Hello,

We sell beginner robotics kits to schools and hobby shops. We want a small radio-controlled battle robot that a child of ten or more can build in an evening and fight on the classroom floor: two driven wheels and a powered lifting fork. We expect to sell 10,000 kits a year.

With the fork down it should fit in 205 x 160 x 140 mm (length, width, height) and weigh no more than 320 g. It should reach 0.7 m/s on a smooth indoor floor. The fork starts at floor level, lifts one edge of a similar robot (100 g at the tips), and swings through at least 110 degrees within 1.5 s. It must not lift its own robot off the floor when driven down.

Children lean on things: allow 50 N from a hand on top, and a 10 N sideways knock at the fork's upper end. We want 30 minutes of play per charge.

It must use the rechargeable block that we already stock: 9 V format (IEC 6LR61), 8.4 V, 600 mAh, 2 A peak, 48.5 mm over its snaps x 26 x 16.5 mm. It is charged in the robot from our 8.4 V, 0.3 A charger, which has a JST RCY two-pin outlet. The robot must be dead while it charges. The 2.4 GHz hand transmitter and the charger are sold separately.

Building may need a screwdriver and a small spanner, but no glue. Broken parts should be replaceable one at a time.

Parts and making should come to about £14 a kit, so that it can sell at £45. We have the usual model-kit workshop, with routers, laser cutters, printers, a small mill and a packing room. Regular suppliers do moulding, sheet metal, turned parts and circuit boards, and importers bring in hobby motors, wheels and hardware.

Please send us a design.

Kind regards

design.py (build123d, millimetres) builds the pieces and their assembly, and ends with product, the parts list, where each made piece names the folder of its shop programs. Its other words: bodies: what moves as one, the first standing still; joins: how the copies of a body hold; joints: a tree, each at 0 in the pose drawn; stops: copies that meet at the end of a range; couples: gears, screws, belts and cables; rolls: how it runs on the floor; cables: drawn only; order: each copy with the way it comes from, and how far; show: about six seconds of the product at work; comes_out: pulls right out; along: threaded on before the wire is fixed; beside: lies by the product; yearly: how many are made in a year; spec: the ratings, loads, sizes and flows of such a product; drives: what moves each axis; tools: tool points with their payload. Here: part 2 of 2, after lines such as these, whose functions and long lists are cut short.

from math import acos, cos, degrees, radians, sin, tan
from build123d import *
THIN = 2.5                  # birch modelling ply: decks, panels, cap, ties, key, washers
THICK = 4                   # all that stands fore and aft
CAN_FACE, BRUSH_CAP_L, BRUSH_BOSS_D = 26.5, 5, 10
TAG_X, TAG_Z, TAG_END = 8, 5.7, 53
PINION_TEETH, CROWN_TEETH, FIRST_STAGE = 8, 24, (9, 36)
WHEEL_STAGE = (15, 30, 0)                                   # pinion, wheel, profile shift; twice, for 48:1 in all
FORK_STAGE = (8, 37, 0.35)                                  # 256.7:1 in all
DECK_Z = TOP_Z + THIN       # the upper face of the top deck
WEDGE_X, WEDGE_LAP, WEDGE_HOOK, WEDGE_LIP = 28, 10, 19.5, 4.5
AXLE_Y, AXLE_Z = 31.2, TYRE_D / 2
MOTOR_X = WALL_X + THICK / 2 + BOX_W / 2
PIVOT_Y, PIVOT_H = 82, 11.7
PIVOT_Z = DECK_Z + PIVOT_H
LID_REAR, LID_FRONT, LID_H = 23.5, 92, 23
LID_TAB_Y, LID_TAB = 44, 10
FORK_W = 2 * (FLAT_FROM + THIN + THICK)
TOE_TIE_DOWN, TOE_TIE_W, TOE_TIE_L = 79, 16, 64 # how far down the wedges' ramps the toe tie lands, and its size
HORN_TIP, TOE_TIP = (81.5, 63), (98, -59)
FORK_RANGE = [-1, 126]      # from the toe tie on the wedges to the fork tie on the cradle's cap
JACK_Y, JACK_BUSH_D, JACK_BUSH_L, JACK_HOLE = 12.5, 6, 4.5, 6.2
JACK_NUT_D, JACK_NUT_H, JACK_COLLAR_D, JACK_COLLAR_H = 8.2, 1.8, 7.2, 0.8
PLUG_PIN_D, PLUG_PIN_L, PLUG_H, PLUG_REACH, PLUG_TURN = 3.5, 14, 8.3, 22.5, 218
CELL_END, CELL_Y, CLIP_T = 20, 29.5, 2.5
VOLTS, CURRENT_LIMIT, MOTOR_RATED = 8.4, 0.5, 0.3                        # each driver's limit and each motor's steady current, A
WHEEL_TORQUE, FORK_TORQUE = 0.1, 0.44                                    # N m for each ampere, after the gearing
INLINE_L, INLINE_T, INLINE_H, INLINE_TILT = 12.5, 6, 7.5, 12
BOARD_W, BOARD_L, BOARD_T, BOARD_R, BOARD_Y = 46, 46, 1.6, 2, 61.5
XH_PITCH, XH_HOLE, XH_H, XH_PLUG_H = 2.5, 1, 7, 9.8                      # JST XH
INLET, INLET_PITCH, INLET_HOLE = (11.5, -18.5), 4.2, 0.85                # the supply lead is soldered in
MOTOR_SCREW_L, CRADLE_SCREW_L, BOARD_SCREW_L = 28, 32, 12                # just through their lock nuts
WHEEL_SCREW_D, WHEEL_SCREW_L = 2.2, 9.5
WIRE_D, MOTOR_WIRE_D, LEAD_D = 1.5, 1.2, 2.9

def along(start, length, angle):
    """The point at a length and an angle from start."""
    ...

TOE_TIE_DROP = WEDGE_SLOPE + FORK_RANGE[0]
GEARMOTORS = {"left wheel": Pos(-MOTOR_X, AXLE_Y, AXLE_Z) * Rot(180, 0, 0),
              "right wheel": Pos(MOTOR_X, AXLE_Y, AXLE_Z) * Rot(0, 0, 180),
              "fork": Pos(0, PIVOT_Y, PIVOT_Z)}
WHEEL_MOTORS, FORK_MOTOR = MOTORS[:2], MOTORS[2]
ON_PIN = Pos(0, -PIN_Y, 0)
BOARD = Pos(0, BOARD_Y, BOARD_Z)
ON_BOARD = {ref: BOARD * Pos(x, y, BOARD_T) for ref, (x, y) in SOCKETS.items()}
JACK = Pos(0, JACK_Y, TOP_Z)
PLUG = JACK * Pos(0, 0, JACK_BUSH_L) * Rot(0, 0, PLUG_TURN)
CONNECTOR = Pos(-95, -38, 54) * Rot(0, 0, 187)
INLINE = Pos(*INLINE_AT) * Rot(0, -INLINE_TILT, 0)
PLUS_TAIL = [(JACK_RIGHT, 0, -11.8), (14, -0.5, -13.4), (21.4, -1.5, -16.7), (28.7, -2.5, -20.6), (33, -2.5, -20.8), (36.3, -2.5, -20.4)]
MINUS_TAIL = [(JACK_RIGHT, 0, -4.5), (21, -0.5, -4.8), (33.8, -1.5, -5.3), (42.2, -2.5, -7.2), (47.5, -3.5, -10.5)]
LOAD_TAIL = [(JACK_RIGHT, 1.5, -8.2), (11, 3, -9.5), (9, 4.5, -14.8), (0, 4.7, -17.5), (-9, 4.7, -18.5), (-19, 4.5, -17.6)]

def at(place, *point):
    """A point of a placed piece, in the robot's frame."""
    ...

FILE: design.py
def cable(d, colour, points, body="chassis"):
    """A lead that runs smoothly through the points."""
    spots = [Vector(*p) for p in points]
    steps = [(b - a).normalized() for a, b in zip(spots, spots[1:])]
    ways = [steps[0], *((a + b).normalized() for a, b in zip(steps, steps[1:])), steps[-1]]
    return {"d": d, "finish": colour, "through": [[body, list(p), [round(v, 3) for v in way]] for p, way in zip(spots, ways)]}


def to_plug(ref, pin):
    """A lead's last bow, from the front down into a board plug; pin is -1 or 1."""
    return [at(ON_BOARD[ref], pin * XH_PITCH / 2, reach - 0.5, XH_PLUG_H + rise) for reach, rise in ((7, 7), (2, 5.5), (0, 1.5), (0, 0))]


def to_inlet(pin):
    """A supply lead's last bow, over the battery's front edge and down into its hole in the board; pin is -1 or 1."""
    return [at(BOARD, INLET[0] + pin * INLET_PITCH / 2, INLET[1] - reach, BOARD_T + rise) for reach, rise in ((6, 23.9), (2, 22), (0, 16), (0, 4), (0, 0))]


def copies(name, *numbers):
    return [f"{name}-{n}" for n in numbers]


def plywood(folder):
    return {"folder": folder, "material": "plywood", "finish": "plywood"}


def bought(name, finish, material, grams, **more):
    return {"bought": name, "finish": finish, "material": material, "grams": grams, **more}


X, Y, Z = [1, 0, 0], [0, 1, 0], [0, 0, 1]
RED, BLACK, YELLOW, WHITE = "#e01b28 plastic", "#17181c plastic", "#f7cc08 plastic", "#f1f1ee plastic"
TT = "TT gearmotor 3-9 V 1 A: 130 motor with spur gearbox"     # 1:48 at the wheels, 1:256 at the fork; this winding suits the 8.4 V supply
WHEEL = "narrow TT wheel 66 x 15, nylon hub with rubber tyre"
JACK_SET = "switching charge jack 3.5 mm, 6 A for five minutes, 1 A steady, with sleeved leads"
INLINE_SET = "JST SM 2-pin inline connector 3 A"
CHARGE_LEAD = "charge lead: right-angle 3.5 mm plug to JST RCY"


def gear_train(n, joint, stage, second, third, shaft):
    """The bodies, hinges and meshes inside gearmotor n, from its output back to its rotor."""
    motor = GEARMOTORS[joint]
    row = [("third gear", [third], ON_PIN, X, stage[:2]),
           ("second gear", [second], Pos(), X, stage[:2]),
           ("crown gear", [f"Crown gear-{n}"], ON_PIN, X, FIRST_STAGE),
           ("rotor", [f"Motor pinion-{n}", f"Motor rotor-{n}"], Pos(0, -CAN_FACE, 0), [0, -1 if n == 1 else 1, 0], (PINION_TEETH, CROWN_TEETH))]
    train = {"bodies": {}, "joints": [], "couples": []}
    drive, driver = joint, shaft
    for part, members, place, axis, (small, large) in row:
        name = f"{joint} {part}"
        train["bodies"][name] = members
        train["joints"].append({"name": name, "type": "hinge", "on": "chassis", "moves": name, "at": at(motor * place, 0, 0, 0), "axis": axis})
        train["couples"].append({"follows": name, "drive": drive, "ratio": -large / small, "between": [members[0], driver], "unit": True})
        drive, driver = name, members[0]
    train["copies"] = [f"{name}-{n}" for name in ("Gearbox half", "Gearbox lid", "Gear pin", "Crown gear", "Motor can", "Motor brush cap", "Motor rotor", "Motor pinion", "Motor strap")]
    train["copies"] += [second, third, shaft, *copies("Gearbox screw", 2 * n - 1, 2 * n), *copies("Motor terminal", 2 * n - 1, 2 * n)]
    return train


TRAINS = [gear_train(1, "left wheel", WHEEL_STAGE, "Second gear-1", "Third gear-1", "Wheel shaft-1"),
          gear_train(2, "right wheel", WHEEL_STAGE, "Second gear-2", "Third gear-2", "Wheel shaft-2"),
          gear_train(3, "fork", FORK_STAGE, "Fork second gear-1", "Fork third gear-1", "Fork shaft-1")]


def wheel_leads(s, ref):
    """Both leads of a wheel motor, through the wedge to their plug."""
    x, y = MOTOR_X - TAG_X - 0.5, AXLE_Y + TAG_END - 3.5
    return [cable(MOTOR_WIRE_D, colour, [(s * x, y, AXLE_Z + k * TAG_Z), (s * 31, 77, AXLE_Z + 5.6 * k), (s * WEDGE_X, 73.5, AXLE_Z + 4.8 * k), (s * (21 + k), 68, 34.5 + 3 * k), *to_plug(ref, s * k)])
            for k, colour in ((1, RED), (-1, BLACK))]


def motor_drive(joint, n, torque, speed):
    return {"joint": joint, "by": [f"Motor can-{n}", f"Motor rotor-{n}"],
            "rated": round(MOTOR_RATED * torque, 3), "peak": round(CURRENT_LIMIT * torque, 3), "speed": speed}


def drive_steps(n, s):
    """A wheel motor is bolted to its wall, then pressed into the lower deck."""
    return [{"group": f"drive {n}", "steps": [
        {"put": TRAINS[n - 1]["copies"]},
        {"put": [f"Motor wall-{n}"], "from": [-s, 0, 0], "travel": 15},
        {"put": copies("Motor screw", 2 * n - 1, 2 * n), "from": [s, 0, 0], "travel": 35},
        {"put": copies("Motor nut", 2 * n - 1, 2 * n), "from": [-s, 0, 0], "travel": 12}]},
        {"put": [f"@drive {n}"], "from": Z, "travel": 45}]


def wheel_steps(n, s):
    return [{"put": [f"Wheel hub-{n}", f"Tyre-{n}"], "from": [s, 0, 0], "travel": 20},
            {"put": [f"Wheel screw-{n}"], "from": [s, 0, 0], "travel": 25}]


product = {
    "name": "Plywood two-wheeled battle robot with lifting fork",
    "yearly": 10000,
    "pieces": {
        "Lower deck": plywood("lower_deck"),
        "Top deck": plywood("top_deck"),
        "Motor wall": plywood("motor_wall"),
        "Front wedge": plywood("front_wedge"),
        "Front panel": plywood("front_panel"),
        "Rear panel": plywood("rear_panel"),
        "Rear clip": plywood("rear_clip"),
        "Cradle side": plywood("cradle_side"),
        "Cradle cap": plywood("cradle_cap"),
        "Cradle key": plywood("cradle_key"),
        "Fork arm": plywood("fork_arm"),
        "Fork tie": plywood("fork_tie"),
        "Toe tie": plywood("toe_tie"),
        "Fork washer": plywood("fork_washer"),
        "Control board": {"folder": "control_board", "material": "FR4", "finish": "#1d6b3a plastic"},
        "Wheel hub": bought(WHEEL, WHITE, "PA6", 11.4),
        "Tyre": bought(WHEEL, "black rubber", "rubber NR", 10.3),
        "Gearbox half": bought(TT, YELLOW, "ABS", 3.4),
        "Gearbox lid": bought(TT, YELLOW, "ABS", 3.4),
        "Gearbox screw": bought(TT, "zinc steel", "steel", 0.4),
        "Gear pin": bought(TT, "steel", "steel", 0.4),
        "Crown gear": bought(TT, WHITE, "acetal (POM)", 0.4),
        "Second gear": bought(TT, WHITE, "acetal (POM)", 0.8),
        "Third gear": bought(TT, WHITE, "acetal (POM)", 0.6),
        "Wheel shaft": bought(TT, WHITE, "acetal (POM)", 1.4),
        "Fork second gear": bought(TT, WHITE, "acetal (POM)", 0.8),
        "Fork third gear": bought(TT, WHITE, "acetal (POM)", 0.7),
        "Fork shaft": bought(TT, WHITE, "acetal (POM)", 1.8),
        "Motor can": bought(TT, "zinc steel", "steel", 10),
        "Motor brush cap": bought(TT, BLACK, "PA6", 1),
        "Motor terminal": bought(TT, "brass", "brass", 0.05),
        "Motor rotor": bought(TT, "steel", "steel", 6),
        "Motor pinion": bought(TT, WHITE, "acetal (POM)", 0.1),
        "Motor strap": bought(TT, "#aab5ba plastic", "PVC", 0.5),
        "Motor screw": {"bought": f"ISO7045 M3x{MOTOR_SCREW_L}"},
        "Cradle screw": {"bought": f"ISO7045 M3x{CRADLE_SCREW_L}"},
        "Motor nut": {"bought": "ISO10511 M3"},
        "Wheel screw": {"bought": f"TAPPING {WHEEL_SCREW_D}x{WHEEL_SCREW_L}"},
        "Board screw": {"bought": f"ISO7045 M2.5x{BOARD_SCREW_L}"},
        "Board nut": {"bought": "ISO10511 M2.5"},
        "Board spacer": bought("nylon spacer 5 x 2.7 x 3", WHITE, "PA6", 0.05),
        "Board socket": bought("JST B2B-XH-A keyed socket 3 A", WHITE, "PA6", 0.3),
        "Board plug": bought("JST XHP-2 keyed plug 3 A", WHITE, "PA6", 0.2),
        "Battery": bought("9 V lithium-ion block battery, 8.4 V 600 mAh, 2 A peak, with protection circuit", "#c5c9d3 plastic", "ABS", 25),
        "Battery clip": bought("9 V snap connector", BLACK, "PVC", 1.5),
        "Battery tape": bought("double-sided foam tape 1 mm", WHITE, "foam", 0.1),
        "Switch jack": bought(JACK_SET, BLACK, "PA6", 1.5),
        "Jack bush": bought(JACK_SET, "nickel", "brass", 0.7, threads=[{"male": True, "d": JACK_BUSH_D, "pitch": 0.5, "from": [0, 0, 0], "to": [0, 0, JACK_BUSH_L]}]),
        "Jack nut": bought("knurled jack nut M6 x 0.5", "nickel", "brass", 0.3, threads=[{"male": False, "d": JACK_BUSH_D, "pitch": 0.5, "from": [0, 0, 0], "to": [0, 0, JACK_NUT_H]}]),
        # Each is a solder tag with the first length of its limp, sleeved lead; the load's holds both cores
        "Jack plus terminal": bought(JACK_SET, BLACK, "PVC", 0.3),
        "Jack minus terminal": bought(JACK_SET, BLACK, "PVC", 0.4),
        "Jack load terminal": bought(JACK_SET, BLACK, "PVC", 0.6),
        "Inline socket": bought(INLINE_SET, BLACK, "PA6", 0.5),
        "Inline plug": bought(INLINE_SET, BLACK, "PA6", 0.7),
        "Charge plug": bought(CHARGE_LEAD, BLACK, "PVC", 1.5),
        "Charge plug pin": bought(CHARGE_LEAD, "nickel", "brass", 1),
        "Charge connector": bought(CHARGE_LEAD, RED, "PA6", 0.3),
    },
    "bodies": {
        "chassis": ["Lower deck-1"],
        "left wheel": ["Wheel shaft-1", "Wheel hub-1", "Tyre-1", "Wheel screw-1"],
        "right wheel": ["Wheel shaft-2", "Wheel hub-2", "Tyre-2", "Wheel screw-2"],
        "fork": ["Fork shaft-1", "Fork arm-1", "Fork arm-2", "Fork tie-1", "Toe tie-1", "Fork washer-1", "Fork washer-2"],
        "charge plug": ["Charge plug-1", "Charge plug pin-1", "Charge connector-1"],
        **{name: members for train in TRAINS for name, members in train["bodies"].items()},
    },
    "joins": [
        *[[f"{piece}-{n}", deck, "press"] for piece in ("Motor wall", "Front wedge") for n in (1, 2) for deck in ("Lower deck-1", "Top deck-1")],
        *[[f"{piece}-{n}", other, "press"] for n in (1, 2) for piece, other in (
            ("Front wedge", "Front panel-1"), ("Rear clip", "Rear panel-1"), ("Cradle side", "Top deck-1"), ("Cradle side", "Cradle cap-1"),
            ("Cradle side", "Cradle key-1"), ("Fork arm", "Fork shaft-1"), ("Fork arm", "Fork tie-1"), ("Fork arm", "Toe tie-1"), ("Wheel hub", f"Wheel shaft-{n}"))],
        *[[f"Board socket-{n}", "Control board-1", "solder"] for n in (1, 2, 3)],
        # The XH plugs have detents, the battery clip has snap studs, and the tape sticks by itself
        *[[f"Board plug-{n}", f"Board socket-{n}", "press"] for n in (1, 2, 3)],
        ["Battery tape-1", "Lower deck-1", "glue"], ["Battery-1", "Battery tape-1", "glue"], ["Battery clip-1", "Battery-1", "press"],
    ],
    "joints": [
        {"name": "left wheel", "type": "hinge", "on": "chassis", "moves": "left wheel", "at": [-MOTOR_X, AXLE_Y, AXLE_Z], "axis": X},
        {"name": "right wheel", "type": "hinge", "on": "chassis", "moves": "right wheel", "at": [MOTOR_X, AXLE_Y, AXLE_Z], "axis": X},
        {"name": "fork", "type": "hinge", "on": "chassis", "moves": "fork", "at": [0, PIVOT_Y, PIVOT_Z], "axis": X, "range": FORK_RANGE},
        # The plug is the switch: it is pulled out before the robot runs
        {"name": "charge plug", "type": "slide", "on": "chassis", "moves": "charge plug", "at": [0, JACK_Y, DECK_Z], "axis": Z, "range": [0, 30], "comes_out": True},
        *[joint for train in TRAINS for joint in train["joints"]],
    ],
    "stops": [{"joint": "fork", "at": FORK_RANGE[0], "between": ["Toe tie-1", "Front wedge-2"]},
              {"joint": "fork", "at": FORK_RANGE[1], "between": ["Fork tie-1", "Cradle cap-1"]},
              {"joint": "charge plug", "at": 0, "between": ["Charge plug-1", "Jack bush-1"]}],
    "couples": [couple for train in TRAINS for couple in train["couples"]],
    # A peak is the torque at the driver's current limit, half the bare motor's stall; the tyres slip first, at about 0.035 N m
    "drives": [
        motor_drive("left wheel", 1, WHEEL_TORQUE, 1620),
        motor_drive("right wheel", 2, WHEEL_TORQUE, 1620),
        motor_drive("fork", 3, FORK_TORQUE, 300),
    ],
    # One edge of an opponent: 0.12 N m with the fork's weight, or 0.27 A, within the motor's steady rating
    "tools": [{"on": "Fork arm-2", "at": at(FORK_MOTOR, (FORK_W - THICK) / 2, TOE_TIP[0] - 3, TOE_TIP[1] + 3), "payload_kg": 0.1}],
    "rolls": {"along": Y, "wheels": [["left wheel", "Tyre-1"], ["right wheel", "Tyre-2"]]},
    # For a fight the limp leads are tucked in, and the panel's clips are pushed into the decks' rear laps
    "beside": ["Rear panel-1", "Rear clip-1", "Rear clip-2"],
    # Rail VM: battery, 8.4 V (9 V alkaline), 1.6 A peak, 0.8 A with all motors stalled: snap connector, jack, inline connector,
    #   soldered lead J1, resettable fuse F1, polarity switch Q1.
    # Rail 3V3: regulator U1, 30 mA, for the controller U2, the 2.4 GHz receiver U3 and the drivers' reference.
    # Motors: left U4 on J2, right U5 on J3, fork U6 on J4. Each DRV8231A has its own dead time and thermal cut-out, is pulsed
    #   at 20 kHz, limits its motor to 0.5 A by itself, and reports the current to U2.
    # Controller: it switches off a motor that has stood at the limit for 1 s, until the stick is let go, and all of them when the
    #   signal is lost. It spreads a wheel's full reversal over 0.6 s (0.32 g; with the fork up the robot would rear at 0.42 g).
    #   It reckons the fork's angle from duty, current and time since the last stop, and eases it to 60 deg/s over the last 25 degrees.
    # Stop: the charge plug opens the positive lead in the jack, and joins the battery to the charge lead, 8.4 V 0.3 A.
    # There are no brakes, encoders or limit switches; a driver brakes its motor by shorting it.
    "cables": [
        # Jack to battery
        cable(WIRE_D, RED, [at(JACK, *PLUS_TAIL[-1]), (41, 9.5, 25.8), (43.8, 6.2, 23.5), (41.8, 3, 20.8), (36, 3, 20), (28.5, 7.5, 20.5), (24.8, 15, 21.5), (24, CELL_Y - 6, 24)]),
        cable(WIRE_D, BLACK, [at(JACK, *MINUS_TAIL[-1]), (49.5, 8.5, 30), (48, 8.5, 23), (42, 10.5, 19), (34, 14, 21), (26.5, 17.5, 26), (24, CELL_Y - 6.5, 28)]),
        # Jack to inline connector, coiled
        cable(WIRE_D, RED, [at(JACK, LOAD_TAIL[-1][0], 3.7, -17.8), (-26, 14, 30), (-30, 9, 27.5), (-25, 5, 24), (-11, 2.5, 19), (3, 1.5, 17.7), (13, 2, 17.7),
                            (17.5, 3.3, 19), (18.5, 5.3, 22.5), (15.8, 5, 26.2), (9.4, 4.5, 29.8), (2.2, 4.5, 32.8), (-9.3, 5.3, 33), (-18, 7, 29), (-21, 9.2, 24.8), (-19.5, 11, 21), (-16, 11.5, 20.3), at(INLINE, -INLINE_L, 0, -1.3)]),
        cable(WIRE_D, BLACK, [at(JACK, LOAD_TAIL[-1][0], 5.2, -17.2), (-24.5, 15.8, 28.5), (-27.5, 11, 26), (-23, 6.8, 24), (-10, 4.2, 19.5), (3, 3.3, 17.6), (14, 4.5, 17.5),
                              (19, 6, 18.5), (20.5, 7.8, 22), (17.5, 7.3, 25.2), (9, 6.3, 28.3), (2, 6.3, 30.6), (-9.6, 6.9, 31), (-19.5, 9.2, 29.3), (-22.7, 11.4, 26.2), (-21.3, 13.3, 23), (-17, 13, 22.5), at(INLINE, -INLINE_L, 0, 1.3)]),
        # Inline connector to the board, over the battery; soldered in, so that it can't be mistaken for a motor's lead
        cable(WIRE_D, RED, [at(INLINE, INLINE_L, 0, 1.3), (16, 13.2, 30.8), (19.5, 14.7, 37), (23.5, 17, 41), (21.5, 23.5, 45), (12.5, 30, 45), *to_inlet(-1)]),
        cable(WIRE_D, BLACK, [at(INLINE, INLINE_L, 0, -1.3), (17, 14.5, 29.3), (20.8, 16.4, 36), (25, 19, 40), (23.5, 25, 45), (16, 31, 45), *to_inlet(1)]),
        *wheel_leads(-1, "J2"),
        *wheel_leads(1, "J3"),
        # Fork motor: across its cap, out of the left window, along the deck, and in through the front notch
        cable(MOTOR_WIRE_D, RED, [at(FORK_MOTOR, TAG_X, -TAG_END, -TAG_Z), (6, 25.5, 53.8), (0, 25, 52), (-6.5, 28.5, 52), (-11.4, 31.8, 52.4), (-16.8, 36, 51), (-20.7, 50, 49.8), (-21, 64, 50),
                                  (-15, 74, 49.6), (-1, 84, 48.3), (7.5, 92, 48.5), (9.2, 96, 47.8), (9.4, 97.5, 44.8), (9.2, 96, 42), (8.3, 92, 41), (5, 83, 40.3), (0, 72, 39.5), *to_plug("J4", -1)]),
        cable(MOTOR_WIRE_D, BLACK, [at(FORK_MOTOR, TAG_X, -TAG_END, TAG_Z), (6.3, 25.5, 63.5), (1, 24.8, 56), (-5.5, 28, 53.8), (-11.4, 32.3, 54.4), (-15.8, 36.5, 52.8), (-19.3, 50, 49.8), (-19.6, 63.5, 49.9),
                                    (-13.5, 73, 49.6), (-1, 84, 46.9), (6, 92, 47.6), (7.6, 96, 47), (7.8, 97.5, 44.2), (7.6, 96, 41.5), (7, 92, 39.8), (5, 83, 38.3), (2, 72, 38), *to_plug("J4", 1)]),
        # Charge lead and its two cores
        cable(LEAD_D, BLACK, [at(PLUG, PLUG_REACH, 0, PLUG_H), (-27.3, -8.8, 57.3), (-43.5, -21, 55.5), (-61.7, -28.8, 54.5), (-80, -35.2, 54), (-87.2, -37, 54)], "charge plug"),
        cable(MOTOR_WIRE_D, RED, [(-87.2, -37, 54.5), at(CONNECTOR, 0, 0, 1)], "charge plug"),
        cable(MOTOR_WIRE_D, BLACK, [(-87.2, -37, 53.4), at(CONNECTOR, 0, 0, -1)], "charge plug"),
    ],
    "order": [
        {"put": ["Lower deck-1"]},
        {"put": copies("Board screw", 1, 2, 3, 4), "from": [0, 0, -1], "travel": 12},
        {"put": copies("Board spacer", 1, 2, 3, 4), "from": Z, "travel": 12},
        {"group": "board", "steps": [{"put": ["Control board-1"]}, {"put": copies("Board socket", 1, 2, 3), "from": Z, "travel": 10}]},
        {"put": ["@board"], "from": Z, "travel": 15},
        {"put": copies("Board nut", 1, 2, 3, 4), "from": Z, "travel": 15},
        *drive_steps(1, -1),
        *drive_steps(2, 1),
        # The battery is pressed onto its tape from above, and is charged in place. When it is worn out, the jack is taken out,
        # and a finger through the lower deck's slot peels it off and pushes it to the rear; the new one gets new tape
        {"put": ["Battery tape-1"], "from": Z, "travel": 40},
        {"group": "battery", "steps": [{"put": ["Battery-1"]}, {"put": ["Battery clip-1"], "from": X, "travel": 10}]},
        {"put": ["@battery"], "from": Z, "travel": 40},
        {"put": copies("Board plug", 1, 2, 3), "from": Z, "travel": 30},
        {"group": "top", "steps": [
            {"put": ["Top deck-1"]},
            {"group": "cradle", "steps": [
                {"put": TRAINS[2]["copies"]},
                {"put": ["Cradle side-2"], "from": X, "travel": 15},
                {"put": ["Cradle cap-1"], "from": [-1, 0, 0], "travel": 30},
                {"put": ["Cradle side-1"], "from": [-1, 0, 0], "travel": 15},
                {"put": copies("Cradle screw", 1, 2), "from": X, "travel": 35},
                {"put": copies("Motor nut", 5, 6), "from": [-1, 0, 0], "travel": 10}]},
            {"put": ["@cradle"], "from": Z, "travel": 15},
            {"put": ["Cradle key-1"], "from": X, "travel": 35}]},
        {"put": ["@top"], "from": Z, "travel": 35},
        {"put": ["Switch jack-1", "Jack bush-1", "Jack plus terminal-1", "Jack minus terminal-1", "Jack load terminal-1"], "path": [[0, 0, -5], [0, -25, 0]]},
        {"put": ["Jack nut-1"], "from": Z, "travel": 10},
        {"put": ["Inline socket-1", "Inline plug-1"], "from": [0, -1, 0], "travel": 25},
        {"group": "front", "steps": [{"put": ["Front panel-1"]}, {"put": copies("Front wedge", 1, 2), "from": [0, 0, -1], "travel": 45}]},
        {"put": ["@front"], "from": Y, "travel": 40},
        {"put": ["Fork washer-1"], "from": [-1, 0, 0], "travel": 10},
        {"put": ["Fork washer-2"], "from": X, "travel": 10},
        {"put": ["Fork arm-1"], "from": [-1, 0, 0], "travel": 8},
        {"put": ["Fork tie-1"], "from": X, "travel": 8},
        {"put": ["Fork arm-2"], "from": X, "travel": 8},
        {"put": ["Toe tie-1"], "path": [[0, *along((0, 0), -TOE_TIE_W - 2, -TOE_TIE_DROP)], [TOE_TIE_L + 5, 0, 0]]},
        *wheel_steps(1, -1),
        *wheel_steps(2, 1),
        {"put": ["Charge plug-1", "Charge plug pin-1", "Charge connector-1"], "from": Z, "travel": 30},
        {"group": "rear", "steps": [{"put": ["Rear panel-1"]}, {"put": copies("Rear clip", 1, 2), "from": Z, "travel": 10}]},
        {"put": ["@rear"], "from": Z, "travel": 20},
    ],
    "show": [
        {"move": {"charge plug": 30}, "seconds": 0.8},
        {"move": {"roll": 150}, "seconds": 1.4},
        {"move": {"fork": 120}, "seconds": 1.2},
        {"move": {"fork": 0}, "seconds": 1},
        {"move": {"roll": 0}, "seconds": 1.4},
    ],
    "spec": {"grams": 240,
             "volts": VOLTS, "size": [None, None, 123],
             # The fork motor stalled, a hand leaning on the cradle, and an opponent's knock on a horn
             "loads": [{"joint": "fork", "newton_metres": CURRENT_LIMIT * FORK_TORQUE},
                       {"on": "Cradle cap-1", "newtons": 50, "way": [0, 0, -1], "at": [0, LID_TAB_Y, DECK_Z + LID_H + THIN]},
                       {"on": "Fork arm-2", "newtons": 10, "way": [-1, 0, 0], "at": at(FORK_MOTOR, FORK_W / 2, HORN_TIP[0] + 3, HORN_TIP[1] - 3)}]},
}
